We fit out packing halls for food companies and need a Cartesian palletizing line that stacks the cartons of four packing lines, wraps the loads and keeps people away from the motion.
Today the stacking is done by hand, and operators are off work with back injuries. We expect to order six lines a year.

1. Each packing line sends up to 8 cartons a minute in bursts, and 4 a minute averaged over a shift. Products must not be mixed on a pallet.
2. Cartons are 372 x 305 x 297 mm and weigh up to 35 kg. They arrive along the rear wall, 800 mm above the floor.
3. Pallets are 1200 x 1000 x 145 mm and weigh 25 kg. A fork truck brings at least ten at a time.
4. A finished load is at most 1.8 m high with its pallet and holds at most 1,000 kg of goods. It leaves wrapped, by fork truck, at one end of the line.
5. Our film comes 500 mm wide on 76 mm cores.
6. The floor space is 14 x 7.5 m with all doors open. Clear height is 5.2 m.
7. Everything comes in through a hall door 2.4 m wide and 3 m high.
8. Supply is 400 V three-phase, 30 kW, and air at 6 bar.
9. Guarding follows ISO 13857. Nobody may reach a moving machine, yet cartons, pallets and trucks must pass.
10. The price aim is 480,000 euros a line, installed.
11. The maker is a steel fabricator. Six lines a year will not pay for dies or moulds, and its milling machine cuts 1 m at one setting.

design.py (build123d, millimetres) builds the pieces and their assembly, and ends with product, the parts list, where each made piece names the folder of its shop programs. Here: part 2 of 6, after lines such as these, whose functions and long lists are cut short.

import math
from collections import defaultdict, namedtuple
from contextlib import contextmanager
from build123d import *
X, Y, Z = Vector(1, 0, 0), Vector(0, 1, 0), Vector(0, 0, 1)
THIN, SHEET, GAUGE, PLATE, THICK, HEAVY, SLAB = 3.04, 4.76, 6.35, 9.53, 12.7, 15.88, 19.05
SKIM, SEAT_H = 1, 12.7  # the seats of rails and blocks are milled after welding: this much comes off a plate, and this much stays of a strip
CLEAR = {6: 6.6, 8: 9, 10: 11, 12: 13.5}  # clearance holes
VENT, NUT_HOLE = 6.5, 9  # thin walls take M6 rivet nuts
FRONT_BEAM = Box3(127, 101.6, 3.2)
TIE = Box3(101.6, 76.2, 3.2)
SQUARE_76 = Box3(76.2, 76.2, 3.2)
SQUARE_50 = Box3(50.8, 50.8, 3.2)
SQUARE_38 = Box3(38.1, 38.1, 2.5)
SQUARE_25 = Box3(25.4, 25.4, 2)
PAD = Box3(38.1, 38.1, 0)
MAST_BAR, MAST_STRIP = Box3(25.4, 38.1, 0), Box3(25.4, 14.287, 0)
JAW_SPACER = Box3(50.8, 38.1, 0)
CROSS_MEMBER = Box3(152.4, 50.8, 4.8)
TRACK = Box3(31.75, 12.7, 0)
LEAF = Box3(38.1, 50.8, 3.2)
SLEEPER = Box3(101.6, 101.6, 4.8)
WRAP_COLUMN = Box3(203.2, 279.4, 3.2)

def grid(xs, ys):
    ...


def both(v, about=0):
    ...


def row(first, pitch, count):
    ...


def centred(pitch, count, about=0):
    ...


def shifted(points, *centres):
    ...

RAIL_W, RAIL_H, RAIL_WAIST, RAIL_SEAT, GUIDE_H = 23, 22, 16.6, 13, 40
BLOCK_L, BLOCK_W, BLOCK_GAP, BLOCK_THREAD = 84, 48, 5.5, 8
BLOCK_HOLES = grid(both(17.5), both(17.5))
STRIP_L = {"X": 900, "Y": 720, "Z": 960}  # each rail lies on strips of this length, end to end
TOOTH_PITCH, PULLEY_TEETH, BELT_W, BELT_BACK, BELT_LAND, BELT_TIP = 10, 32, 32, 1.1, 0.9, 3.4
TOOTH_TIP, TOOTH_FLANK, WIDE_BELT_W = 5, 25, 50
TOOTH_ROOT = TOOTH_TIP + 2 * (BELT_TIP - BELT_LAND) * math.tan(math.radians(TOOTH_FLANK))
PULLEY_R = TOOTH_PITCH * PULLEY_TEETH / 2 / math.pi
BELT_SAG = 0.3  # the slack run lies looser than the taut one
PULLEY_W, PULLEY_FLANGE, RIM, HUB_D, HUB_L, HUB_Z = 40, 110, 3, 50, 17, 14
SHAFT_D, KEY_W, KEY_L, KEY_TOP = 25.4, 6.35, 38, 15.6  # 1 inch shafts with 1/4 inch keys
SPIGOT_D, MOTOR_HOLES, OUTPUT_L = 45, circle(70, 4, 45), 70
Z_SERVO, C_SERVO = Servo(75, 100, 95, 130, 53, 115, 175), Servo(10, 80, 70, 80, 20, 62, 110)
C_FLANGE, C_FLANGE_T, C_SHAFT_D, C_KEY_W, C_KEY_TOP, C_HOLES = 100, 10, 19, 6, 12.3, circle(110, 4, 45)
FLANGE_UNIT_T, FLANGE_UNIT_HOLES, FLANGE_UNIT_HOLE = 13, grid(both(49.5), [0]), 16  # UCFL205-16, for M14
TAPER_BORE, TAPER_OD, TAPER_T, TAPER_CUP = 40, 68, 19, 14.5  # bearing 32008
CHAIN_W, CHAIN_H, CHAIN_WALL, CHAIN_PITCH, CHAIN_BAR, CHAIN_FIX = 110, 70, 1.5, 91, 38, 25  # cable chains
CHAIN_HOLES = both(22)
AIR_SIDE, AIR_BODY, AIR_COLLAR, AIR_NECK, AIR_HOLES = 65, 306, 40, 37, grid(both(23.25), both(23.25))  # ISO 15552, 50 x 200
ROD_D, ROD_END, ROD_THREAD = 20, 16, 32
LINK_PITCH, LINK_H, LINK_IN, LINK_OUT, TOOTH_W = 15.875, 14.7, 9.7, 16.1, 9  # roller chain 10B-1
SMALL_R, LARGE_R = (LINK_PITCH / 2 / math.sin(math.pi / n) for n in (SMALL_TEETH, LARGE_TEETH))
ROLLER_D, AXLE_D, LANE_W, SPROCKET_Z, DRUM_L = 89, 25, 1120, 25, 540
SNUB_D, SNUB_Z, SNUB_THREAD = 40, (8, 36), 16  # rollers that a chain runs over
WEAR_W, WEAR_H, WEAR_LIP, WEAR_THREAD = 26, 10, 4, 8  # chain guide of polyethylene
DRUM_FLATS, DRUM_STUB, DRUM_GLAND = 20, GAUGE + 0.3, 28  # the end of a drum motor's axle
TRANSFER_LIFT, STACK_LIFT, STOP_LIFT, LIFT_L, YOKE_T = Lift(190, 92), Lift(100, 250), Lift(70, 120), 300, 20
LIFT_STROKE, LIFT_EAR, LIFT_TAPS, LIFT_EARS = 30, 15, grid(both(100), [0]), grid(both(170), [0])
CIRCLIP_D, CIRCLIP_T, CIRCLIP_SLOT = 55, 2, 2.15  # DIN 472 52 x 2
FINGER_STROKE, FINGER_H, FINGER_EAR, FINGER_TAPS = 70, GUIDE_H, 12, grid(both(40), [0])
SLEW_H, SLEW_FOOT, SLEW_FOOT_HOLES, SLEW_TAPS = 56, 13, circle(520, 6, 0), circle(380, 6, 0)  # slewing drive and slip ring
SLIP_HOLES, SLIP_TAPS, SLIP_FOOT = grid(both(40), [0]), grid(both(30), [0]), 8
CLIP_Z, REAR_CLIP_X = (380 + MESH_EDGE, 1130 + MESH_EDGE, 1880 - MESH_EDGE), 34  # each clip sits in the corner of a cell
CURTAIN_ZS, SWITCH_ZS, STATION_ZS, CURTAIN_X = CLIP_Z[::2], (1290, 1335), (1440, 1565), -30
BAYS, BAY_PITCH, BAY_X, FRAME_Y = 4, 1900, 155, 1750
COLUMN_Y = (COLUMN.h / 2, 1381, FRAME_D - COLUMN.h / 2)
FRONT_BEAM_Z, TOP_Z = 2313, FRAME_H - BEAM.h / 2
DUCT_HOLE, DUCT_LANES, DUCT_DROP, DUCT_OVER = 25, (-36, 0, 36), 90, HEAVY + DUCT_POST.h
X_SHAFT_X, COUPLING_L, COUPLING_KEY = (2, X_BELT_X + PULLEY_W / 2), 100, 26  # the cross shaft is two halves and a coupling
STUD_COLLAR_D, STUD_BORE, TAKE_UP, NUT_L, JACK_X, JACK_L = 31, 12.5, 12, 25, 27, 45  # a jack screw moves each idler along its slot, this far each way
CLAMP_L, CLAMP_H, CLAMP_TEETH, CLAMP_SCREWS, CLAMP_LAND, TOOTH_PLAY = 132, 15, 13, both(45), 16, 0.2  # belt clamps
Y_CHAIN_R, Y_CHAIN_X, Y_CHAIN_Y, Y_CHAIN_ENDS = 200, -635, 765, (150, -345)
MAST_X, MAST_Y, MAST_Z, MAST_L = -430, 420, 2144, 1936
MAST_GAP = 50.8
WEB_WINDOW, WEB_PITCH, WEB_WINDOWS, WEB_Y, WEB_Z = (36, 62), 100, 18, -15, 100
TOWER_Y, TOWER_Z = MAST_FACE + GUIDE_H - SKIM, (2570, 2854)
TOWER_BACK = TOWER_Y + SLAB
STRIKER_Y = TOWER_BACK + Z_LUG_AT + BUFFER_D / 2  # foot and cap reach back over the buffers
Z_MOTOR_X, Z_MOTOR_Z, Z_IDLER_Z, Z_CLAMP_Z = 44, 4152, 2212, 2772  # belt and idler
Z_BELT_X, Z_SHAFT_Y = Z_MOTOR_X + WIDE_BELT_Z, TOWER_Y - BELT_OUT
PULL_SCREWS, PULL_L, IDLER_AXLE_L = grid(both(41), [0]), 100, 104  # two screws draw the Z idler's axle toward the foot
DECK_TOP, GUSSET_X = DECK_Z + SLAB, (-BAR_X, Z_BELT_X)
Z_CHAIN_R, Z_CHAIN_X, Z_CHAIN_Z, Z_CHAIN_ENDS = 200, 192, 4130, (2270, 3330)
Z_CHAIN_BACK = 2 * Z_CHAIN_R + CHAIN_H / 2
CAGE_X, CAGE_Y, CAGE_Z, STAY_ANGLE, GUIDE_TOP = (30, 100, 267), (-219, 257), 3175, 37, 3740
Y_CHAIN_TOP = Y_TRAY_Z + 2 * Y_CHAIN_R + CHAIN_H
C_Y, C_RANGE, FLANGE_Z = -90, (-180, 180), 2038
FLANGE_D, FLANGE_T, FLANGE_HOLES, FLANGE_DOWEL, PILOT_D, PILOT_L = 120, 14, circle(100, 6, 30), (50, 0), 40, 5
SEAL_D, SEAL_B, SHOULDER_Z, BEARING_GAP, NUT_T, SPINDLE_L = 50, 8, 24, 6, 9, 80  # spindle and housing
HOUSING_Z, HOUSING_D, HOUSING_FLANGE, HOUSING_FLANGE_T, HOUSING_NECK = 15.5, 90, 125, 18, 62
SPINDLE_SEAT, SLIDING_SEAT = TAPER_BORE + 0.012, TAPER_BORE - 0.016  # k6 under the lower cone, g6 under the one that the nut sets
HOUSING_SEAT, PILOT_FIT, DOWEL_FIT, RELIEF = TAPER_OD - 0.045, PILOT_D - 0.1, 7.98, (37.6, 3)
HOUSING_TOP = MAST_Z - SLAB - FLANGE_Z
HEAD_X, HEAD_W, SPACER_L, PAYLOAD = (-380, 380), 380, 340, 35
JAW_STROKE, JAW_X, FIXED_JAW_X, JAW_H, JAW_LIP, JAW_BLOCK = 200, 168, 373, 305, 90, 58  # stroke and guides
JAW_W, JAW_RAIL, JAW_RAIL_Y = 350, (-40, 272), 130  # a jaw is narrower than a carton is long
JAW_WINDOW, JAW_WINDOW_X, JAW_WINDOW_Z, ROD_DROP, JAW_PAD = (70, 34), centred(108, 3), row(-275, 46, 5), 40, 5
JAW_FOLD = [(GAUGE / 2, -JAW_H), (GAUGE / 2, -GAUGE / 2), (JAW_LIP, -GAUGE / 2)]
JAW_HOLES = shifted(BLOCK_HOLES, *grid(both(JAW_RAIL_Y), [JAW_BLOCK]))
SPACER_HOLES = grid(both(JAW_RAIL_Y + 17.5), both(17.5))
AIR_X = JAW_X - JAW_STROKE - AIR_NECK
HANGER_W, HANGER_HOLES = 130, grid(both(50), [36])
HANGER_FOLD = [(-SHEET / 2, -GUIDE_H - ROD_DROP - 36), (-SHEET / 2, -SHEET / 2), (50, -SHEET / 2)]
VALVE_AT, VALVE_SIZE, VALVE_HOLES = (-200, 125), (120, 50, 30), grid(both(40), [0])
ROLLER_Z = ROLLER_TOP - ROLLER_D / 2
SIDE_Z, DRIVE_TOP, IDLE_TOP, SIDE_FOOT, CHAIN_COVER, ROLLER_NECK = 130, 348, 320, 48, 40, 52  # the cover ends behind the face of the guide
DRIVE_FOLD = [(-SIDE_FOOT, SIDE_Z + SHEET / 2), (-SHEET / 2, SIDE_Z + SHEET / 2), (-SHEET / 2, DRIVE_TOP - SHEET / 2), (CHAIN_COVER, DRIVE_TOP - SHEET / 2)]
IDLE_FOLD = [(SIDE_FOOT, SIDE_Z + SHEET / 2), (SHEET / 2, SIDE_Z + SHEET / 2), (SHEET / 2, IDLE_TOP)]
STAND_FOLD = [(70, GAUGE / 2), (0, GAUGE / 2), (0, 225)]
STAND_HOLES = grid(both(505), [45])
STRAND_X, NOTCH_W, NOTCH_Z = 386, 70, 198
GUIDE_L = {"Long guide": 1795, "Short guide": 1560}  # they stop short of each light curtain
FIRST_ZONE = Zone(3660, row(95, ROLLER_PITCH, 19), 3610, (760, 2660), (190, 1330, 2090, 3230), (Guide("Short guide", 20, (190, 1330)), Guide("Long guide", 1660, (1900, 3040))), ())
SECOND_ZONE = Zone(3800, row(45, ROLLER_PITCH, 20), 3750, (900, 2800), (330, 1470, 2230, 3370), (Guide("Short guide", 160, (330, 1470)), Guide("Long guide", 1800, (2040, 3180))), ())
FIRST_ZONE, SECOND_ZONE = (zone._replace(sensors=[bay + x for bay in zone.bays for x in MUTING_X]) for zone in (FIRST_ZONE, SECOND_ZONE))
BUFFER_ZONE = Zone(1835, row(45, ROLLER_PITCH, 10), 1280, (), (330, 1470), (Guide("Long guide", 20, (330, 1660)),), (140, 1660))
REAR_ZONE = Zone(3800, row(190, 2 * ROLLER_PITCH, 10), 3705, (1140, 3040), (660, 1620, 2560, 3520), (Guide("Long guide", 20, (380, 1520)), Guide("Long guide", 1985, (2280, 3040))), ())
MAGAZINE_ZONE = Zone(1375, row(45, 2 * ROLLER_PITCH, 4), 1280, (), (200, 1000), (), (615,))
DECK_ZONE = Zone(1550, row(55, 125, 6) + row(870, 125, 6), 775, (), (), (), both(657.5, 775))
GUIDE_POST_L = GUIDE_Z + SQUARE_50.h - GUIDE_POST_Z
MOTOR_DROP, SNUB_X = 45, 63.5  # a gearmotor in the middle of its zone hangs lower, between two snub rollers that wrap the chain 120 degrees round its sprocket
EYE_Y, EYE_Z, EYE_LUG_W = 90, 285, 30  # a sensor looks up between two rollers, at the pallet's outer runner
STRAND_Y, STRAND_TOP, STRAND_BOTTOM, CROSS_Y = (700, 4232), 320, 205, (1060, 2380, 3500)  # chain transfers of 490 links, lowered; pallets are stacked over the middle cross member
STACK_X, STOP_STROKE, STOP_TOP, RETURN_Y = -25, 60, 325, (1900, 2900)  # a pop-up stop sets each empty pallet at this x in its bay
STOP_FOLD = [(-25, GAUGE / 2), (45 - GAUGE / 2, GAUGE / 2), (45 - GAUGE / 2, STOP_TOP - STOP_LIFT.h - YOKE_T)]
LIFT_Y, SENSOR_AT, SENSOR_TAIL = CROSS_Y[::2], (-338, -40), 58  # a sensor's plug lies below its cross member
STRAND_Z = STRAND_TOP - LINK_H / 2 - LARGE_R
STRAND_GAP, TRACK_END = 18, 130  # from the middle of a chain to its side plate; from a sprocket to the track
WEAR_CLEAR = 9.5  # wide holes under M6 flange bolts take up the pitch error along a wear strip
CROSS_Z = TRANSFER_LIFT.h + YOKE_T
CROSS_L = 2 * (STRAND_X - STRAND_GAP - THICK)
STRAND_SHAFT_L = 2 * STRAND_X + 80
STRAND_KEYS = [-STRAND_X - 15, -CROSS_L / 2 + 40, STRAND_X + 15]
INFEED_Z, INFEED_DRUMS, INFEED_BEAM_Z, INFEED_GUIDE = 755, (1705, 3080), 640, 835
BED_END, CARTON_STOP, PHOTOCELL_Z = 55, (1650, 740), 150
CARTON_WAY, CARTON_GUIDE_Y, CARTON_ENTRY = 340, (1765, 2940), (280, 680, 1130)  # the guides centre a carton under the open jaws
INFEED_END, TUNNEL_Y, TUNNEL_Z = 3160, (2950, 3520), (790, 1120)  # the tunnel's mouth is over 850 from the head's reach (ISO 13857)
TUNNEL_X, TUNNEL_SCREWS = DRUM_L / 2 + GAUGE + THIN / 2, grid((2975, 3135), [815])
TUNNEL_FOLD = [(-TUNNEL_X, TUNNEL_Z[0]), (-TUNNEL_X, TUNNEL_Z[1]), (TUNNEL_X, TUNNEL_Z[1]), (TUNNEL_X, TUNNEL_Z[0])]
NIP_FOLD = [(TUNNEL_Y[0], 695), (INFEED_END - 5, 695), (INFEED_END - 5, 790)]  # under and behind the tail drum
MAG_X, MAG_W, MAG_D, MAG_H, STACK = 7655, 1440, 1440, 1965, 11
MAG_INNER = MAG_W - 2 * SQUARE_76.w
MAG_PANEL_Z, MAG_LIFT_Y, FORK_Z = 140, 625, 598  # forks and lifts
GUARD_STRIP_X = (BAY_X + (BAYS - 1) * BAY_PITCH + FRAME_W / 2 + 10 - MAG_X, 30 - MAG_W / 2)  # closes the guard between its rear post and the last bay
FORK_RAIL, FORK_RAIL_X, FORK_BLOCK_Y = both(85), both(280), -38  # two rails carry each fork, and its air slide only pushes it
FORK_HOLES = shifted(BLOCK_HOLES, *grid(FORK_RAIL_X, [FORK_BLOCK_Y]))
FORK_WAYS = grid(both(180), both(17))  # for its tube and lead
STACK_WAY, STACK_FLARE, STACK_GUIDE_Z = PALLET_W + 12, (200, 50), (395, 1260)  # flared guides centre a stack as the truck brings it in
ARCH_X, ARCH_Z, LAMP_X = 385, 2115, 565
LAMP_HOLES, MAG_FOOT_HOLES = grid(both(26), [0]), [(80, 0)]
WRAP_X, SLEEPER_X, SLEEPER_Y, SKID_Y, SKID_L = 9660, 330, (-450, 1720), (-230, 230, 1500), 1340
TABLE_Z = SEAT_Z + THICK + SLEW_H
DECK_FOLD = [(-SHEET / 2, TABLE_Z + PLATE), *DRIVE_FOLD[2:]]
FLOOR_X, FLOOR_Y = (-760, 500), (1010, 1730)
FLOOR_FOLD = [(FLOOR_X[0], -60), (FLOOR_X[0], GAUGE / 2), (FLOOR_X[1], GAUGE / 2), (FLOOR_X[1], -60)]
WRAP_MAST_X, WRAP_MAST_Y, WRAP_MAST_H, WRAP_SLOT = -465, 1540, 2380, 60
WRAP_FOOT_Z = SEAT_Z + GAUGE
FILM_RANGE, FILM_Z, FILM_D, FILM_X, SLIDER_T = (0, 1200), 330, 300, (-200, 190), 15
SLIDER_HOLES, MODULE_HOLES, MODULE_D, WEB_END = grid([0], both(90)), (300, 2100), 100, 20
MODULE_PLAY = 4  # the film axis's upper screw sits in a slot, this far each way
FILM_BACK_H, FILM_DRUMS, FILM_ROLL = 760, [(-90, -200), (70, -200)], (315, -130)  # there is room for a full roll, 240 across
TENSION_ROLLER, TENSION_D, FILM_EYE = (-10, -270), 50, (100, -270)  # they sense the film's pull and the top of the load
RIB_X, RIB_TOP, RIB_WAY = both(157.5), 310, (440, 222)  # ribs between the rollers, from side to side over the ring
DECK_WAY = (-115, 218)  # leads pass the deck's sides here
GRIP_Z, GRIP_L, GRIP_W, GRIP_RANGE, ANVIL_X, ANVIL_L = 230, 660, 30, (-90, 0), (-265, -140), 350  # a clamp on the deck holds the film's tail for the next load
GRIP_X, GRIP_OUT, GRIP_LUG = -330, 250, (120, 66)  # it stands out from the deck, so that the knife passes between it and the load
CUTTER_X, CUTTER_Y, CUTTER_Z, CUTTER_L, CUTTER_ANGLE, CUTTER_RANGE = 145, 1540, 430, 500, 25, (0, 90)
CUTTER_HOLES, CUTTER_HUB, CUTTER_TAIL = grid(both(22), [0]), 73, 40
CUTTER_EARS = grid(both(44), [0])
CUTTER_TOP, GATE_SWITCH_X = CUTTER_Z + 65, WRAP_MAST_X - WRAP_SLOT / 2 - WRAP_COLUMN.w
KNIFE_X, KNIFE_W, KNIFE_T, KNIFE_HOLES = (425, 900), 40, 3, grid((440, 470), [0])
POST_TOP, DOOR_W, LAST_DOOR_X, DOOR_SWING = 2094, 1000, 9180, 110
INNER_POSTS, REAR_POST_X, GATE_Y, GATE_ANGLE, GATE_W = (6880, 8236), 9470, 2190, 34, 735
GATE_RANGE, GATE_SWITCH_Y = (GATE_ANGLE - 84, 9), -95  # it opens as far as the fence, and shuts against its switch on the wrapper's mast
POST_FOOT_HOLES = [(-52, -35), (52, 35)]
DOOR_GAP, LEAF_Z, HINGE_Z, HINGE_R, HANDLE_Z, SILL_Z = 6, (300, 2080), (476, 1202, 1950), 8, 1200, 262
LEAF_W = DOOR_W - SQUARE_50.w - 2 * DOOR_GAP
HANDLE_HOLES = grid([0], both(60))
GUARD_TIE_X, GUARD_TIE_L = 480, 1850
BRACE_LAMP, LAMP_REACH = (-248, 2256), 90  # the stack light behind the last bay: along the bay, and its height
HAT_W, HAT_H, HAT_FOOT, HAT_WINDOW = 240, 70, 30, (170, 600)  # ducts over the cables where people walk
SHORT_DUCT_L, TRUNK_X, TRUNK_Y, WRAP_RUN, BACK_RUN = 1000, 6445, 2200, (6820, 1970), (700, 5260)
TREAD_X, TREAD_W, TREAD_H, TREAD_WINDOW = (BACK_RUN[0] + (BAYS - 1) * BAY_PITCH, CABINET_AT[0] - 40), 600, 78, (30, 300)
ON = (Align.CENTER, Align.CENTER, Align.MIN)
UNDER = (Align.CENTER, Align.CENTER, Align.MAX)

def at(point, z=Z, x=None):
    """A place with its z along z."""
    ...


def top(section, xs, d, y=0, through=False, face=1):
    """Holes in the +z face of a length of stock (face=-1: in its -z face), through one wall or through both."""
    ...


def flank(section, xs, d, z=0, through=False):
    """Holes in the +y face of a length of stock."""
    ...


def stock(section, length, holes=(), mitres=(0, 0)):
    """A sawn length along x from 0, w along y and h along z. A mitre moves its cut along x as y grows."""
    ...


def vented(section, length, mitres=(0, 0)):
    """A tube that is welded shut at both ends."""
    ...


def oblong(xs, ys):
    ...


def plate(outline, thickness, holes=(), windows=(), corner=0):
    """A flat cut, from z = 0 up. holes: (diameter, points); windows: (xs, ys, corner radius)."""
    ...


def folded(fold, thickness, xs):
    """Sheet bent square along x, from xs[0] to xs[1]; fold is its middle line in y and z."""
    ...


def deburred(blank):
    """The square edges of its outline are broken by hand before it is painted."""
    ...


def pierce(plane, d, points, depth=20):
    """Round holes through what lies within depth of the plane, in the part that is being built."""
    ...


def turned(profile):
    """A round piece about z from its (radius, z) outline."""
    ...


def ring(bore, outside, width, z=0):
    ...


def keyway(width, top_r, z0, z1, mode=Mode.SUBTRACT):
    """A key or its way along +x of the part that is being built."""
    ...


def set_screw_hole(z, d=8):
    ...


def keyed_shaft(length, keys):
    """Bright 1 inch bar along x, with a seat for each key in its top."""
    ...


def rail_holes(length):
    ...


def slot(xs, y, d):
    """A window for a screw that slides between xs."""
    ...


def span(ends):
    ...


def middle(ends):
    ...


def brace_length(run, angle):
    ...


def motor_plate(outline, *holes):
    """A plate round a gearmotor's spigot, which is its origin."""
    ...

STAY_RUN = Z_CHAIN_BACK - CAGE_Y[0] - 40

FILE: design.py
def make_chain_post():
    return vented(SQUARE_25, Y_CHAIN_TOP - DECK_TOP)


def make_cage_bar():
    return stock(SQUARE_25, CAGE_X[2] - CAGE_X[0])


def make_cage_arm():
    return stock(SQUARE_25, Z_CHAIN_BACK - CAGE_Y[0] + SQUARE_25.w / 2)


def make_cage_stay():
    return vented(SQUARE_25, brace_length(STAY_RUN, STAY_ANGLE), (90 - STAY_ANGLE, -STAY_ANGLE))


def make_chain_guide():
    outline = oblong((-CHAIN_W / 2 - 5, CAGE_X[2] + SQUARE_25.w / 2 - Z_CHAIN_X), (-8, GUIDE_TOP - CAGE_Z))
    return plate(outline, SHEET, [(NUT_HOLE, grid(CHAIN_HOLES, [Z_CHAIN_ENDS[1] + CHAIN_FIX - CAGE_Z]))], [(both(40), (260, 520), 15)], corner=5)


def make_y_chain_lug():
    return plate(oblong((-25, CAGE_X[1] + 20 + MAST_X - Y_CHAIN_ENDS[1] + CHAIN_FIX), (CAGE_Y[1] - 20 + MAST_Y - Y_CHAIN_Y, CHAIN_W / 2)), GAUGE, [(6, grid([0], CHAIN_HOLES))], corner=5)


# ================================================================ mast
def make_mast_bar():
    return stock(MAST_BAR, MAST_L)


def make_z_strip():
    """Faced down to the rail's seat."""
    with BuildPart() as strip:
        add(stock(MAST_STRIP, STRIP_L["Z"], top(MAST_STRIP, rail_holes(STRIP_L["Z"]), 6)))
        split(bisect_by=Plane.XY.offset(SEAT_H - MAST_STRIP.h / 2), keep=Keep.BOTTOM)
    return strip.part


def make_mast_web():
    windows = [(both(WEB_WINDOW[0] / 2), both(WEB_WINDOW[1] / 2, z), 12) for z in centred(WEB_PITCH, WEB_WINDOWS, (MAST_L - WEB_Z) / 2)]
    return plate(oblong(both(MAST_GAP / 2), (0, MAST_L - WEB_Z)), GAUGE, windows=windows)


def make_mast_foot():
    edge, right, pull = -CHAIN_H / 2, Z_CHAIN_X + CHAIN_W / 2, Z_BELT_X + IDLER_AXLE_L / 2 + 5
    outline = [(-65, C_Y - 65), (65, C_Y - 65), (right, edge - 25), (right, edge), (pull, edge), (pull, Z_SHAFT_Y + 25), (62, TOWER_BACK), (50, STRIKER_Y), (-30, STRIKER_Y), (-65, TOWER_Y)]
    return plate(outline, SLAB, [(SPIGOT_D + 0.3, [(0, C_Y)]), (CLEAR[8], shifted(C_HOLES, (0, C_Y))), (CLEAR[10], shifted(PULL_SCREWS, (Z_BELT_X, Z_SHAFT_Y)))])


def make_mast_cap():
    return plate([(-60, -50), (60, -50), (60, TOWER_Y), (50, STRIKER_Y), (-30, STRIKER_Y), (-60, TOWER_Y)], SLAB, corner=5)


def make_z_motor_plate():
    return motor_plate(oblong(both(52), (MAST_Z + MAST_L + SLAB - Z_MOTOR_Z, 55)))


def make_z_chain_lug():
    return plate(oblong(both(CHAIN_W / 2 - 5), (0, Z_CHAIN_ENDS[0] + 2 * CHAIN_FIX - MAST_Z)), GAUGE, [(6, grid(CHAIN_HOLES, [Z_CHAIN_ENDS[0] + CHAIN_FIX - MAST_Z]))])


# ================================================================ C axis and head; z = 0 is the tool flange
CUP_Z = SHOULDER_Z + TAPER_T, SHOULDER_Z + TAPER_T + BEARING_GAP  # the backs of the two bearing cups
NUT_Z = CUP_Z[1] + TAPER_T
RELIEF_Z, SEAT_STEP = (NUT_Z - 1 - RELIEF[1], NUT_Z - 1), middle(CUP_Z)


def make_spindle():
    """Tool flange: six M8 on a 100 circle, one 8 mm dowel."""
    bore, seat, thread, pilot, relief = C_SHAFT_D / 2, SPINDLE_SEAT / 2, TAPER_BORE / 2, PILOT_FIT / 2, RELIEF[0] / 2
    with BuildPart() as spindle:
        add(turned([(bore, -PILOT_L), (pilot - 0.5, -PILOT_L), (pilot, 0.5 - PILOT_L), (pilot, 0), (FLANGE_D / 2, 0), (FLANGE_D / 2, FLANGE_T), (SEAL_D / 2, FLANGE_T), (SEAL_D / 2, SHOULDER_Z - 1),
                    (SEAL_D / 2 - 1, SHOULDER_Z), (seat, SHOULDER_Z), (seat, SEAT_STEP), (SLIDING_SEAT / 2, SEAT_STEP), (SLIDING_SEAT / 2, RELIEF_Z[0]), (relief, RELIEF_Z[0]), (relief, RELIEF_Z[1]), (thread, RELIEF_Z[1]), (thread, SPINDLE_L - 1),
                    (thread - 1, SPINDLE_L), (bore, SPINDLE_L)]))
        keyway(C_KEY_W, C_KEY_TOP, -PILOT_L, SPINDLE_L)
        pierce(Plane.XY, 8, FLANGE_HOLES)
        pierce(Plane.XY, DOWEL_FIT, [FLANGE_DOWEL])
    return spindle.part


def make_spindle_housing():
    seat, neck, under = HOUSING_SEAT / 2, HOUSING_NECK / 2, HOUSING_TOP - HOUSING_FLANGE_T
    with BuildPart() as housing:
        add(turned([(seat + 0.5, HOUSING_Z), (HOUSING_D / 2, HOUSING_Z), (HOUSING_D / 2, under), (HOUSING_FLANGE / 2, under), (HOUSING_FLANGE / 2, HOUSING_TOP), (seat + 0.5, HOUSING_TOP),
                    (seat, HOUSING_TOP - 0.5), (seat, CUP_Z[1]), (neck, CUP_Z[1]), (neck, CUP_Z[0]), (seat, CUP_Z[0]), (seat, HOUSING_Z + 0.5)]))
        pierce(Plane.XY.offset(HOUSING_TOP), 8, C_HOLES)
    return housing.part


JAW_RAIL_HOLES = grid([JAW_RAIL[0] + x for x in rail_holes(span(JAW_RAIL))], both(JAW_RAIL_Y))
FIXED_JAW_HOLES = [(FIXED_JAW_X - JAW_BLOCK + y, x) for x, y in SPACER_HOLES]


def make_head_plate():
    hangers = [(x0 + way * y, x) for x0, way in ((AIR_X, -1), (AIR_X - AIR_BODY, 1)) for x, y in HANGER_HOLES]
    taps = JAW_RAIL_HOLES + FIXED_JAW_HOLES + hangers + shifted(VALVE_HOLES, VALVE_AT)
    windows = [((90, 270), both(95), 25), ((-300, -130), both(75), 25), ((-340, -90), (-165, -100), 25)]
    return plate(oblong(HEAD_X, both(HEAD_W / 2)), THICK, [(6, taps), (CLEAR[8], FLANGE_HOLES), (8.1, [FLANGE_DOWEL]), (PILOT_D + 0.2, [(0, 0)])], windows, corner=25)


def make_jaw():
    with BuildPart() as jaw:
        add(folded(JAW_FOLD, GAUGE, both(JAW_W / 2)))
        with BuildSketch(Plane.XZ):
            with Locations(*grid(JAW_WINDOW_X, JAW_WINDOW_Z)):
                RectangleRounded(*JAW_WINDOW, 8)
        extrude(amount=-GAUGE, mode=Mode.SUBTRACT)
        pierce(Plane.XZ, ROD_END + 1, [(0, -ROD_DROP)])
        pierce(Plane.XY, CLEAR[6], JAW_HOLES)
    return jaw.part


def make_jaw_pad():
    windows = [(both(JAW_WINDOW[0] / 2, x), both(JAW_WINDOW[1] / 2, z), 8) for x, z in grid(JAW_WINDOW_X, JAW_WINDOW_Z)]
    return plate(oblong(both(JAW_W / 2), (-JAW_H, -ROD_DROP - 22)), JAW_PAD, windows=windows, corner=5)


def make_jaw_spacer():
    return stock(JAW_SPACER, SPACER_L, [hole for x, y in SPACER_HOLES for hole in top(JAW_SPACER, [SPACER_L / 2 + x], CLEAR[6], y)])


def make_cylinder_hanger():
    rod = (0, -GUIDE_H - ROD_DROP)
    with BuildPart() as hanger:
        add(folded(HANGER_FOLD, SHEET, both(HANGER_W / 2)))
        pierce(Plane.XZ, AIR_COLLAR + 0.5, [rod])
        pierce(Plane.XZ, CLEAR[8], shifted(AIR_HOLES, rod))
        pierce(Plane.XY, CLEAR[6], HANGER_HOLES)
    return hanger.part


# ================================================================ roller lanes
def motor_drop(zone):
    return MOTOR_DROP if zone.motor < zone.rollers[-1] else 0


def snubs(zone):
    """Along the zone, and below its rollers."""
    return grid(both(SNUB_X, zone.motor), [SMALL_R + (LINK_H + SNUB_D) / 2 + 0.1]) if motor_drop(zone) else []


def tail_slot(zone, y):
    """The tail roller is drawn back in it to tension the chain."""
    return slot(both(TAKE_UP, zone.rollers[0]), y, CLEAR[12])


def roller_holes(zone):
    """In the side that is being built."""
    pierce(Plane.XZ, CLEAR[12], grid(zone.rollers[1:], [ROLLER_Z]))
    xs, zs, r = tail_slot(zone, ROLLER_Z)
    with BuildSketch(Plane.XZ, mode=Mode.PRIVATE) as window:
        with Locations((middle(xs), middle(zs))):
            RectangleRounded(span(xs), span(zs), r)
    extrude(window.sketch, amount=20, both=True, mode=Mode.SUBTRACT)


def drive_side(zone, fold=DRIVE_FOLD):
    """Its top flange covers the chain. y = 0 is the inner face."""
    motor = (zone.motor, ROLLER_Z - motor_drop(zone))
    with BuildPart() as side:
        add(folded(fold, SHEET, (0, zone.length)))
        roller_holes(zone)
        pierce(Plane.XZ, SPIGOT_D + 0.3, [motor])
        pierce(Plane.XZ, CLEAR[8], shifted(MOTOR_HOLES, motor))
        for x, below in snubs(zone):
            pierce(Plane.XZ, CLEAR[10], [(x, ROLLER_Z - below)])
    return side.part


def idle_side(zone):
    """Notched where the chain transfers cross it."""
    with BuildPart() as side:
        add(folded(IDLE_FOLD, SHEET, (0, zone.length)))
        roller_holes(zone)
        for bay in zone.bays:
            with BuildSketch(Plane.XZ):
                with Locations(*grid(both(STRAND_X - STRAND_GAP / 2, bay), [IDLE_TOP])):
                    RectangleRounded(NOTCH_W, 2 * (IDLE_TOP - NOTCH_Z), 10)
            extrude(amount=-SHEET, mode=Mode.SUBTRACT)
    return side.part


def make_first_drive_side():
    return deburred(drive_side(FIRST_ZONE))


def make_first_idle_side():
    return deburred(idle_side(FIRST_ZONE))


def make_second_drive_side():
    return deburred(drive_side(SECOND_ZONE))


def make_second_idle_side():
    return deburred(idle_side(SECOND_ZONE))


def make_buffer_drive_side():
    return deburred(drive_side(BUFFER_ZONE))


def make_buffer_idle_side():
    return deburred(idle_side(BUFFER_ZONE))


def make_rear_drive_side():
    return deburred(drive_side(REAR_ZONE))


def make_rear_idle_side():
    return deburred(idle_side(REAR_ZONE))


def make_magazine_drive_side():
    return deburred(drive_side(MAGAZINE_ZONE))


def make_magazine_idle_side():
    return deburred(idle_side(MAGAZINE_ZONE))


def make_lane_stand():
    with BuildPart() as stand:
        add(folded(STAND_FOLD, GAUGE, both(LANE_W / 2)))
        with BuildSketch(Plane.XZ):
            RectangleRounded(LANE_W - 220, 290, 40)
        extrude(amount=80, both=True, mode=Mode.SUBTRACT)
        pierce(Plane.XY, CLEAR[12], STAND_HOLES)
    return stand.part


def make_guide_post():
    return stock(SQUARE_38, GUIDE_POST_L)


def make_long_guide():
    return stock(SQUARE_50, GUIDE_L["Long guide"])


def make_short_guide():
    return stock(SQUARE_50, GUIDE_L["Short guide"])


def make_sensor_lug():
    return plate(oblong(both(EYE_LUG_W / 2), (0, EYE_Y + EYE_LUG_W / 2)), GAUGE, [(12, [(0, EYE_Y)])], corner=2)


def make_stop_blade():
    with BuildPart() as blade:
        add(folded(STOP_FOLD, GAUGE, both(LIFT_L / 2 - 5)))
        pierce(Plane.XY, CLEAR[10], LIFT_TAPS)
    return blade.part


# ================================================================ chain transfer and carton infeed
STRAND_L, TRACK_TOP = span(STRAND_Y), STRAND_TOP - LINK_H - WEAR_H
TRACK_L = STRAND_L - 2 * TRACK_END
WEAR_SCREWS = centred(620, 5, TRACK_L / 2) + [60, TRACK_L - 60]
RETURN_ROLLERS = grid([y - STRAND_Y[0] for y in RETURN_Y], [-LARGE_R - (LINK_H + SNUB_D) / 2 - 0.1])


def make_strand_blank():
    """x runs from the idler to the drive shaft; y = 0 is their height. It reaches down to the cross members and the return rollers."""
    low, under, high = CROSS_Z - STRAND_Z, STRAND_BOTTOM - STRAND_Z, TRACK_TOP + WEAR_H - STRAND_Z + 4
    edge = [(-40, -40), (60, -40), (110, under)]
    for x, half, depth in sorted([*((y - STRAND_Y[0], 90, low) for y in CROSS_Y), *((x, 18, y - 16) for x, y in RETURN_ROLLERS)]):
        edge += [(x - half - 30, under), (x - half, depth), (x + half, depth), (x + half + 30, under)]
    edge += [(STRAND_L - 130, under), (STRAND_L - 80, -50), (STRAND_L + 70, -50), (STRAND_L + 70, 50), (STRAND_L, high), (0, high), (-40, 50)]
    shaft = (STRAND_L, 0)
    holes = [(SPIGOT_D + 0.3, [shaft]), (CLEAR[8], shifted(MOTOR_HOLES, shaft)), (14, shifted(FLANGE_UNIT_HOLES, shaft)), (40, grid(row(1250, 400, 4), [45])), (CLEAR[10], RETURN_ROLLERS)]
    return plate(edge, THICK, holes, [slot(both(TAKE_UP), 0, CLEAR[12])])


def make_strand_plate():
    return deburred(make_strand_blank())


def make_chain_track():
    """Stitch-welded to its side plate above and below; the upper beads lie beside the wear strip."""
    return stock(TRACK, TRACK_L, top(TRACK, WEAR_SCREWS, WEAR_CLEAR, TRACK.w / 2 - STRAND_GAP))


def make_cross_member():
    xs = [CROSS_L / 2 + x for x, _ in LIFT_TAPS]
    x, y = SENSOR_AT
    sensor = top(CROSS_MEMBER, [CROSS_L / 2 + x], 12, y) + top(CROSS_MEMBER, [CROSS_L / 2 + x], 20, y, face=-1)
    return stock(CROSS_MEMBER, CROSS_L, top(CROSS_MEMBER, xs, 20) + top(CROSS_MEMBER, xs, CLEAR[10], face=-1) + sensor)


def make_transfer_shaft():
    return keyed_shaft(STRAND_SHAFT_L, STRAND_KEYS)


def infeed_side(driven):
    """x from the head drum. The slot at the tail tensions the belt; the drum motor's flats drop into the notch."""
    (front, rear), (low, high) = (y - INFEED_DRUMS[0] for y in (COLUMN_Y[1] - 50, INFEED_END)), (z - INFEED_Z for z in (INFEED_BEAM_Z + TIE.w / 2, INFEED_GUIDE))
    half, floor = DRUM_FLATS / 2 + 0.15, -AXLE_D / 2 - 0.1
    notch = [(half, high), (half, floor), (-half, floor), (-half, high)] if driven else []
    holes = [(6, shifted(TUNNEL_SCREWS, (-INFEED_DRUMS[0], -INFEED_Z)))] + ([] if driven else [(CLEAR[12], [(0, 0)])])
    return plate([(front, low), (rear, low), (rear, high), *notch, (front, high)], GAUGE, holes, [slot(both(TAKE_UP, span(INFEED_DRUMS)), 0, CLEAR[12])])


def make_infeed_side():
    return infeed_side(driven=False)


def make_infeed_drive_side():
    return infeed_side(driven=True)


def make_tunnel_blank():
    with BuildPart() as tunnel:
        add(folded(TUNNEL_FOLD, THIN, TUNNEL_Y))
        pierce(Plane.XZ, CLEAR[6], TUNNEL_SCREWS, DRUM_L)
    return tunnel.part


def make_tunnel():
    return deburred(make_tunnel_blank())


def make_nip_guard():
    return folded(NIP_FOLD, THIN, both(DRUM_L / 2))


def make_carton_guide():
    w, length = (DRUM_L - CARTON_WAY) / 2 + GAUGE, span(CARTON_GUIDE_Y)
    return plate([(0, 0), (w, 0), (w, length - 500), (20, length), (0, length)], GAUGE)


def make_infeed_bed():
    return plate(oblong(both(DRUM_L / 2), (0, span(INFEED_DRUMS) - 2 * BED_END)), THIN)


def make_carton_stop():
    return plate(oblong(both(DRUM_L / 2), (0, 200)), GAUGE, [(12, [(0, PHOTOCELL_Z)])], corner=3)


# ================================================================ magazine
def make_post_foot():
    return plate(oblong(both(72), both(55)), GAUGE, [(CLEAR[12], POST_FOOT_HOLES)], corner=10)


def make_magazine_foot():
    return plate(oblong((-50, 110), both(48)), GAUGE, [(CLEAR[12], MAG_FOOT_HOLES)], corner=8)


def make_magazine_post():
    return stock(SQUARE_76, MAG_H - GAUGE, top(SQUARE_76, [z - GAUGE for z in CURTAIN_ZS], NUT_HOLE, through=True))


def make_magazine_stile():
    """The fence ends on it."""
    return stock(SQUARE_50, MAG_H - MAG_PANEL_Z, top(SQUARE_50, [z - MAG_PANEL_Z for z in CLIP_Z], NUT_HOLE) + top(SQUARE_50, [z - MAG_PANEL_Z for z in STATION_ZS], NUT_HOLE, face=-1))


def make_stack_guide():
    """Flared toward the magazine's mouth, at +x."""
    (left, right), inner, outer = both(MAG_INNER / 2), STACK_WAY / 2, MAG_D / 2
    return plate([(left, inner), (right - STACK_FLARE[0], inner), (right, inner + STACK_FLARE[1]), (right, outer), (left, outer)], SHEET)


def make_fork_carrier():
    rails = grid(FORK_RAIL_X, [FORK_RAIL[0] + y for y in rail_holes(span(FORK_RAIL))])
    return plate(oblong(both(FORK_RAIL_X[1] + 25), FORK_RAIL), THICK, [(CLEAR[10], LIFT_TAPS), (6, rails), (16, FORK_WAYS)], corner=5)


def make_magazine_beam():
    return stock(TIE, MAG_INNER, flank(TIE, [MAG_INNER / 2 + LAMP_X + x for x, _ in LAMP_HOLES], NUT_HOLE))


def make_magazine_shelf():
    return vented(CROSS_MEMBER, MAG_INNER)


def make_lift_pad():
    return plate(oblong(both(190), both(STACK_LIFT.w / 2)), HEAVY, [(12, LIFT_EARS)], [(both(30), both(20), 10)])


def make_magazine_panel_blank():
    return plate(oblong(both(MAG_INNER / 2 + 20), (0, MAG_H - TIE.w + 20 - MAG_PANEL_Z)), THIN, corner=5)


def make_magazine_panel():
    return deburred(make_magazine_panel_blank())


def make_guard_strip_blank():
    return plate(oblong(GUARD_STRIP_X, (MAG_PANEL_Z, MAG_H)), THIN, corner=5)


def make_guard_strip():
    return deburred(make_guard_strip_blank())


def make_magazine_fork():
    outline = [(-340, -70), (340, -70), (340, 115), (220, 115), (220, 45), (-220, 45), (-220, 115), (-340, 115)]
    return plate(outline, PLATE, [(CLEAR[8], FINGER_TAPS), (CLEAR[6], FORK_HOLES)], corner=10)


def make_arch_post():
    return stock(SQUARE_38, ARCH_Z - MAG_H)


def make_arch_bar():
    return stock(SQUARE_38, MAG_D)

# ================================================================ wrapper
def make_skid():
    return plate(oblong(both(SKID_L / 2), both(70)), HEAVY, [(CLEAR[12], grid(both(SKID_L / 2 - 50), [0]))], corner=45)


def make_sleeper():
    return stock(SLEEPER, span(SLEEPER_Y))


def make_ring_seat():
    return plate(oblong(both(SLEEPER_X + 30), both(400)), THICK, [(12, SLEW_FOOT_HOLES), (CLEAR[6], SLIP_HOLES), (40, [(0, 0)])], corner=30)


def make_table_plate():
    windows = [(both(110), ys, 40) for ys in ((-500, -270), (270, 500))]
    return plate(oblong(both(450), both(LANE_W / 2 + 15)), PLATE, [(CLEAR[12], SLEW_TAPS), (CLEAR[6], SLIP_TAPS), (30, [(0, 0)])], windows, corner=8)


def make_table_rib():
    """x runs across the deck, y is the height. It is low where the chain passes."""
    (near, far), low = both(LANE_W / 2), TABLE_Z + PLATE
    outline = [(near, low), (far, low), (far, RIB_TOP), (near + 110, RIB_TOP), (near + 45, low + 44), (near, low + 44)]
    return plate(outline, GAUGE, [(DUCT_HOLE, [(-RIB_WAY[0], RIB_WAY[1])])])


def make_deck_drive_blank():
    with BuildPart() as side:
        add(drive_side(DECK_ZONE, DECK_FOLD))
        pierce(Plane.XZ, DUCT_HOLE, [(DECK_ZONE.length / 2 + DECK_WAY[0], DECK_WAY[1])])
    return side.part


def make_deck_drive_side():
    return deburred(make_deck_drive_blank())


def make_deck_idle_blank():
    half = DECK_ZONE.length / 2
    holes = [(CLEAR[12], grid(DECK_ZONE.rollers[1:], [0])), (DUCT_HOLE, shifted([DECK_WAY], (half, -ROLLER_Z)))]
    return plate(oblong((0, DECK_ZONE.length), (TABLE_Z + PLATE - ROLLER_Z, DRIVE_TOP - ROLLER_Z)), SHEET, holes, [tail_slot(DECK_ZONE, 0)], corner=5)


def make_deck_idle_side():
    return deburred(make_deck_idle_blank())


def make_film_clamp_arm():
    """It comes down over the film's top edge and gathers it on the pad."""
    return plate(oblong((-CUTTER_TAIL, GRIP_L), both(GRIP_W / 2)), PLATE, [(CLEAR[6], CUTTER_HOLES)], corner=10)


def make_film_anvil():
    (left, right), wing, lug = ANVIL_X, GRIP_X - GRIP_LUG[0] / 2, GRIP_OUT - SHEET
    return plate([(wing, 0), (right, 0), (right, ANVIL_L), (left, ANVIL_L), (left, lug), (wing, lug)], GAUGE, corner=3)


def make_clamp_lug():
    return plate(oblong(*(both(size / 2) for size in GRIP_LUG)), SHEET, [(NUT_HOLE, CUTTER_EARS)], corner=3)


def make_film_pad():
    return plate(oblong(ANVIL_X, (ANVIL_L - 45, ANVIL_L)), JAW_PAD, corner=3)


def make_floor_blank():
    with BuildPart() as floor:
        add(folded(FLOOR_FOLD, GAUGE, (0, span(FLOOR_Y))))
        with BuildSketch():
            with Locations((0, REAR_POST_X - WRAP_X)):
                RectangleRounded(180, 100, 15)  # round the fence post
        extrude(amount=GAUGE, mode=Mode.SUBTRACT)
    return floor.part


def make_wrapper_floor():
    return deburred(make_floor_blank())


def make_wrapper_column():
    return stock(WRAP_COLUMN, WRAP_MAST_H - WRAP_FOOT_Z, flank(WRAP_COLUMN, [z - WRAP_FOOT_Z for z in SWITCH_ZS], NUT_HOLE, GATE_SWITCH_Y, through=True))


def make_wrapper_cap():
    return plate(oblong(both(WRAP_COLUMN.w + WRAP_SLOT / 2), both(WRAP_COLUMN.h / 2)), THIN, corner=6)


def make_wrapper_web():
    (low, high), r = (z - WRAP_FOOT_Z - WEB_END for z in MODULE_HOLES), CLEAR[8] / 2
    return plate(oblong(both(WRAP_SLOT / 2), (0, WRAP_MAST_H - WRAP_FOOT_Z - 2 * WEB_END)), GAUGE, [(CLEAR[8], [(0, low)])], [(both(r), both(r + MODULE_PLAY, high), r - 0.5)])


def make_film_back():
    return plate(oblong(FILM_X, (0, FILM_BACK_H)), GAUGE, [(CLEAR[10], shifted(SLIDER_HOLES, (0, FILM_BACK_H / 2)))])


def make_film_base():
    """The flats of the stretch rollers slide into its notches."""
    half, notches = DRUM_FLATS / 2 + 0.15, []
    for x, y in FILM_DRUMS:
        notches += [(x - half, -FILM_D), (x - half, y + AXLE_D / 2 + 0.1), (x + half, y + AXLE_D / 2 + 0.1), (x + half, -FILM_D)]
    outline = [(FILM_X[0], 0), (FILM_X[0], -FILM_D), *notches, (FILM_X[1], -FILM_D), (FILM_ROLL[0] + 70, FILM_ROLL[1] - 60), (FILM_ROLL[0] + 70, 0)]
    return plate(outline, GAUGE, [(CLEAR[12], [FILM_ROLL, TENSION_ROLLER])])


def make_film_top():
    return plate(oblong(FILM_X, (-FILM_D, 0)), GAUGE, [(CLEAR[12], [*FILM_DRUMS, TENSION_ROLLER])])


HOOD_FOLD = [(FILM_X[0] + 15, 0), (FILM_X[0] + 15, 150), (FILM_X[1] - 15, 150), (FILM_X[1] - 15, 0)]


def make_film_hood():
    return folded(HOOD_FOLD, THIN, (0, FILM_D - 10))


def make_film_post():
    return vented(SQUARE_38, DRUM_L)


def make_cutter_post():
    return stock(SQUARE_76, CUTTER_TOP - WRAP_FOOT_Z, flank(SQUARE_76, [CUTTER_Z - WRAP_FOOT_Z + x for x, _ in CUTTER_EARS], NUT_HOLE))


def make_cutter_arm():
    xs = [CUTTER_TAIL + x for x, _ in CUTTER_HOLES]
    return stock(SQUARE_50, CUTTER_L + CUTTER_TAIL, top(SQUARE_50, xs, 13) + top(SQUARE_50, xs, CLEAR[6], face=-1) + top(SQUARE_50, [CUTTER_TAIL + x for x, _ in KNIFE_HOLES], NUT_HOLE))


# ================================================================ guard
def make_fence_post():
    zs = [z - GAUGE for z in CLIP_Z]
    return stock(SQUARE_50, POST_TOP - GAUGE, top(SQUARE_50, zs, NUT_HOLE, through=True) + flank(SQUARE_50, zs, NUT_HOLE, through=True) + top(SQUARE_50, [z - GAUGE for z in SWITCH_ZS + STATION_ZS], NUT_HOLE, face=-1))


def make_lintel():
    return stock(SQUARE_50, DOOR_W + SQUARE_50.w, top(SQUARE_50, [GUARD_TIE_X + SQUARE_50.w / 2], NUT_HOLE))


def make_sill():
    return vented(LEAF, DOOR_W - SQUARE_50.w)


def make_door_stile():
    return stock(LEAF, span(LEAF_Z), top(LEAF, [z - LEAF_Z[0] for z in (*(HANDLE_Z + y for _, y in HANDLE_HOLES), *SWITCH_ZS)], NUT_HOLE, face=-1))


def make_door_rail():
    return vented(LEAF, LEAF_W - 2 * LEAF.w)


def make_gate_rail():
    return vented(LEAF, GATE_W - 2 * LEAF.w)


TIE_BEAM_Y = FRAME_Y + FRONT_BEAM.h / 2


def make_guard_tie():
    """Each screw bears inside one wall; the key goes in through the other."""
    front, rear = [SQUARE_50.w / 2], [SQUARE_50.w / 2 + TIE_BEAM_Y]
    return stock(SQUARE_50, GUARD_TIE_L, top(SQUARE_50, front, 15) + top(SQUARE_50, front, CLEAR[6], face=-1) + top(SQUARE_50, rear, CLEAR[8]) + top(SQUARE_50, rear, 15, face=-1))


TIE_SPACER_L = FRONT_BEAM_Z - FRONT_BEAM.w / 2 - POST_TOP - 2 * SQUARE_50.h


def make_tie_spacer():
    return stock(PAD, TIE_SPACER_L, [(at((0, 0, 0), -X), 8, 20)])


def make_lamp_lug():
    return plate(oblong(both(40), (0, LAMP_REACH + 40)), GAUGE, [(6, shifted(LAMP_HOLES, (0, LAMP_REACH))), (12.5, [(0, LAMP_REACH)])], corner=3)


def hat(width, high, thickness):
    side, foot = width / 2, thickness / 2
    return [(-side - HAT_FOOT, foot), (-side, foot), (-side, high), (side, high), (side, foot), (side + HAT_FOOT, foot)]


DUCT_FOLD, TREAD_FOLD = hat(HAT_W, HAT_H, THIN), hat(TREAD_W, TREAD_H, SHEET)


def duct(fold, thickness, length, window=None):
    """Along x. Cables leave by the window in its -y wall; it is screwed to the floor through its feet."""
    with BuildPart() as cover:
        add(folded(fold, thickness, (0, length)))
        if window:
            with Locations((middle(window), fold[1][0], 0)):
                Box(span(window), 2 * HAT_FOOT + 2, 2 * (HAT_H - 14), mode=Mode.SUBTRACT)
        pierce(Plane.XY, CLEAR[6], grid((15, length - 15), both(fold[-1][0] - 10)))
    return cover.part


def make_back_duct_blank():
    return duct(DUCT_FOLD, THIN, BAY_PITCH, HAT_WINDOW)


def make_back_duct():
    return deburred(make_back_duct_blank())


def make_floor_duct_blank():
    return duct(DUCT_FOLD, THIN, SHORT_DUCT_L)


def make_floor_duct():
    return deburred(make_floor_duct_blank())


def make_tread_blank():
    return duct(TREAD_FOLD, SHEET, span(TREAD_X), TREAD_WINDOW)


def make_tread_plate():
    return deburred(make_tread_blank())


# ================================================================ bought pieces
CAP_HEADS = {6: (10, 5), 8: (13, 6), 10: (16, 8), 12: (18, 10), 14: (21, 12)}  # ISO 4762: head, key
NUT_THREAD = (7.4, 13.9)  # of a rivet nut, below the wall's face


def make_cap_screw(d, length):
    head, key = CAP_HEADS[d]
    with BuildPart() as screw:
        Cylinder(head / 2, d, align=ON)
        Cylinder(d / 2, length, align=UNDER)
        with BuildSketch(Plane.XY.offset(d)):
            RegularPolygon(key / 2, 6, major_radius=False)
        extrude(amount=-0.55 * d, mode=Mode.SUBTRACT)
    return screw.part


def make_flange_bolt(d, length, flange, flats):
    with BuildPart() as bolt:
        Cylinder(flange / 2, d / 6, align=ON)
        Cylinder(d / 2, length, align=UNDER)
        with BuildSketch():
            RegularPolygon(flats / 2, 6, major_radius=False)
        extrude(amount=d)
    return bolt.part


def make_hex_screw(d, length, flats, head):
    with BuildPart() as screw:
        Cylinder(d / 2, length, align=UNDER)
        with BuildSketch():
            RegularPolygon(flats / 2, 6, major_radius=False)
        extrude(amount=head)
    return screw.part


def make_set_screw(d, length):
    with BuildPart() as screw:
        Cylinder(d / 2, length, align=UNDER)
        with BuildSketch():
            RegularPolygon(d / 4, 6, major_radius=False)
        extrude(amount=-0.45 * length, mode=Mode.SUBTRACT)
    return screw.part


def make_nut(d, flats, height, collar=0):
    with BuildPart() as nut:
        with BuildSketch():
            RegularPolygon(flats / 2, 6, major_radius=False)
        extrude(amount=height)
        if collar:
            Cylinder(0.47 * flats, collar, align=ON)
        Hole(d / 2)
    return nut.part


def make_rivet_nut():
    """Flush, without its thin head and the collar that folds behind the wall."""
    return turned([(3.6, 0), (NUT_HOLE / 2, 0), (NUT_HOLE / 2, -NUT_THREAD[1]), (3, -NUT_THREAD[1]), (3, -NUT_THREAD[0]), (3.6, -NUT_THREAD[0])])


def make_floor_anchor():
    """What stands above the floor: stud, washer and nut, on a foot whose top is z = 0."""
    with BuildPart() as anchor_bolt:
        with Locations((0, 0, -GAUGE)):
            Cylinder(6, GAUGE + 24, align=ON)
        Cylinder(12, 2.5, align=ON)
        with BuildSketch():
            RegularPolygon(9, 6, major_radius=False)
        extrude(amount=13)
    return anchor_bolt.part


def make_circlip():
    with BuildPart() as clip:
        with BuildSketch():
            Circle(CIRCLIP_D / 2)
            with Locations((0, -1)):
                Circle(CIRCLIP_D / 2 - 3.8, mode=Mode.SUBTRACT)
            with Locations((0, -CIRCLIP_D / 2)):
                Rectangle(7.6, 14, mode=Mode.SUBTRACT)
        extrude(amount=CIRCLIP_T)
    return clip.part


def make_plug(section):
    """The tube's end is z = 0."""
    w, h, wall = section
    with BuildPart() as plug:
        with BuildSketch():
            RectangleRounded(w, h, 2 * wall)
        extrude(amount=3)
        with BuildSketch():
            RectangleRounded(w - 2 * wall, h - 2 * wall, wall)
            Rectangle(w - 2 * wall - 4, h - 2 * wall - 4, mode=Mode.SUBTRACT)
        extrude(amount=-12)
    return plug.part


def make_film_knife():
    """Bevelled on the side that leads."""
    half = KNIFE_W / 2
    with BuildPart() as knife:
        with BuildSketch(Plane.YZ.offset(KNIFE_X[0])):
            Polygon((-half, 0), (half, 0), (half - 6, KNIFE_T), (-half, KNIFE_T), align=None)
        extrude(amount=span(KNIFE_X))
        pierce(Plane.XY, CLEAR[6], KNIFE_HOLES)
    return knife.part


def make_dowel():
    return turned([(0, 0), (3.2, 0), (4, 0.8), (4, 19.2), (3.2, 20), (0, 20)])


def make_key():
    with BuildPart() as key:
        with BuildSketch():
            SlotOverall(KEY_L, KEY_W)
        extrude(amount=KEY_W)
    return key.part


def rail_section(length, play):
    w, n, h = RAIL_W / 2 + play, RAIL_WAIST / 2 + play, RAIL_H
    half = [(w, -play), (w, 10), (n, 13), (n, 15), (w, 17.5), (w, h + play)]
    with BuildPart() as bar:
        with BuildSketch(Plane.YZ):
            Polygon(*half, *((-y, z) for y, z in half[::-1]), align=None)
        extrude(amount=length)
    return bar.part


def make_rail(length):
    with BuildPart() as rail:
        add(rail_section(length, 0))
        with Locations(*((x, 0, RAIL_H) for x in rail_holes(length))):
            CounterBoreHole(3.5, 5.5, RAIL_H - RAIL_SEAT)
    return rail.part


def make_block():
    with BuildPart() as block:
        with Locations((0, 0, BLOCK_GAP)):
            Box(58, BLOCK_W, GUIDE_H - BLOCK_GAP, align=ON)
            Box(BLOCK_L, BLOCK_W - 2, GUIDE_H - BLOCK_GAP - 2, align=ON)  # end caps with wipers
        add(Pos(-BLOCK_L / 2) * rail_section(BLOCK_L, 0.15), mode=Mode.SUBTRACT)
        pierce(Plane.XY.offset(GUIDE_H), 6, BLOCK_HOLES, BLOCK_THREAD)
    return block.part


def make_belt(centres, width=BELT_W):
    """Round two pulleys on x, with its taut run at +y."""
    r, arc = PULLEY_R + BELT_SAG, TOOTH_PITCH * PULLEY_TEETH / 2

    def point(s, out):
        side, s = (1, s) if s < centres + arc else (-1, s - centres - arc)
        turn = max(s - centres, 0) / arc * math.pi
        return centres / 2 + side * (min(s, centres) - centres / 2 + (r + out) * math.sin(turn)), side * (r + out) * math.cos(turn) - BELT_SAG

    tooth = ((-TOOTH_ROOT / 2, -BELT_LAND), (-TOOTH_TIP / 2, -BELT_TIP), (TOOTH_TIP / 2, -BELT_TIP), (TOOTH_ROOT / 2, -BELT_LAND))
    loop = 2 * (centres + arc)
    inside = [point((s + u) % loop, out) for s in range(0, round(loop), TOOTH_PITCH) for u, out in tooth]
    with BuildSketch(Plane.XY.offset(-width / 2)) as back:
        with Locations((centres / 2, -BELT_SAG)):
            SlotCenterToCenter(centres, 2 * (r + BELT_BACK))
    return Solid.extrude(Face(back.sketch.face().outer_wire(), [Wire.make_polygon([(x, y, -width / 2) for x, y in inside])]), (0, 0, width))


def make_pulley(width=PULLEY_W):
    tips, deep = PULLEY_R - BELT_LAND - 0.05, BELT_TIP - BELT_LAND + TOOTH_PLAY
    root, floor = (w / 2 + BELT_SAG for w in (TOOTH_ROOT, TOOTH_TIP))
    with BuildPart() as pulley:
        Cylinder(HUB_D / 2, HUB_L, align=ON)
        with Locations((0, 0, HUB_L), (0, 0, HUB_L + width - RIM)):
            Cylinder(PULLEY_FLANGE / 2, RIM, align=ON)
        with BuildSketch(Plane.XY.offset(HUB_L + RIM)):
            Circle(tips)
            with PolarLocations(tips, PULLEY_TEETH):
                Polygon((1, -root), (1, root), (0, root), (-deep, floor), (-deep, -floor), (0, -root), align=None, mode=Mode.SUBTRACT)
        extrude(amount=width - 2 * RIM)
        Hole(SHAFT_D / 2)
        keyway(KEY_W + 0.05, KEY_TOP + 0.1, 0, HUB_L + width)
        set_screw_hole(HUB_L / 2)
    return pulley.part


def make_coupling():
    with BuildPart() as coupling:
        add(ring(SHAFT_D, HUB_D, COUPLING_L, -COUPLING_L / 2))
        keyway(KEY_W + 0.05, KEY_TOP + 0.1, *both(COUPLING_L / 2))
        for z in both(COUPLING_KEY):
            set_screw_hole(z)
    return coupling.part


def journal(play=0):
    """The part of an output shaft that runs inside its gearbox, or with play its room."""
    r, collar = SHAFT_D / 2 - 0.01 + play, 17 + play
    return turned([(0, -30 - play), (collar, -30 - play), (collar, play - 20), (r, play - 20), (r, 50 * play), (0, 50 * play)])


def make_gearbox(servo):
    """Planetary gearbox: its face is z = 0, its motor at -z."""
    with BuildPart() as box:
        Cylinder(SPIGOT_D / 2, 4, align=ON)
        Cylinder(min(44, servo.gear_d / 2), servo.nose, align=UNDER)
        with Locations((0, 0, -servo.nose)):
            Cylinder(servo.gear_d / 2, servo.gear_l, align=UNDER)
        with BuildSketch(Plane.XY.offset(-servo.nose - servo.gear_l)):
            RectangleRounded(servo.flange, servo.flange, servo.flange / 4)
        extrude(amount=-servo.flange_l)
        if servo is C_SERVO:
            with BuildSketch():
                RectangleRounded(C_FLANGE, C_FLANGE, 8)
            extrude(amount=-C_FLANGE_T)
            pierce(Plane.XY, CLEAR[8], C_HOLES, C_FLANGE_T)
        else:
            pierce(Plane.XY, 8, MOTOR_HOLES, 18)
        add(journal(0.1), mode=Mode.SUBTRACT)
    return box.part


def plug_at(servo):
    """Where the hybrid cable leaves a servo motor, toward +y."""
    return Vector(0, servo.frame / 2 + 35, 30 - servo.nose - servo.gear_l - servo.flange_l - servo.motor_l)


def make_servo_motor(servo):
    front = -servo.nose - servo.gear_l - servo.flange_l
    with BuildPart() as motor:
        with BuildSketch(Plane.XY.offset(front)) as frame:
            Rectangle(servo.frame, servo.frame)
            chamfer(frame.vertices(), servo.frame / 6)
        extrude(amount=-servo.motor_l)
        with Locations((0, 0, front - servo.motor_l)):
            Cylinder(servo.frame * 0.36, 22, align=UNDER)  # encoder cap
        with Locations(at(plug_at(servo), (0, 1, 0))):
            Cylinder(14, 40, align=UNDER)  # M23 plug
    return motor.part


def make_output_shaft():
    with BuildPart() as shaft:
        add(journal())
        Cylinder(SHAFT_D / 2 - 0.01, OUTPUT_L, align=ON)
        keyway(KEY_W, KEY_TOP, HUB_Z + 1, OUTPUT_L - 4, Mode.ADD)
    return shaft.part


def make_c_output():
    with BuildPart() as shaft:
        add(journal())
        Cylinder(C_SHAFT_D / 2 - 0.02, 55, align=ON)
        keyway(C_KEY_W - 0.04, C_KEY_TOP - 0.2, 22, 52, Mode.ADD)
    return shaft.part
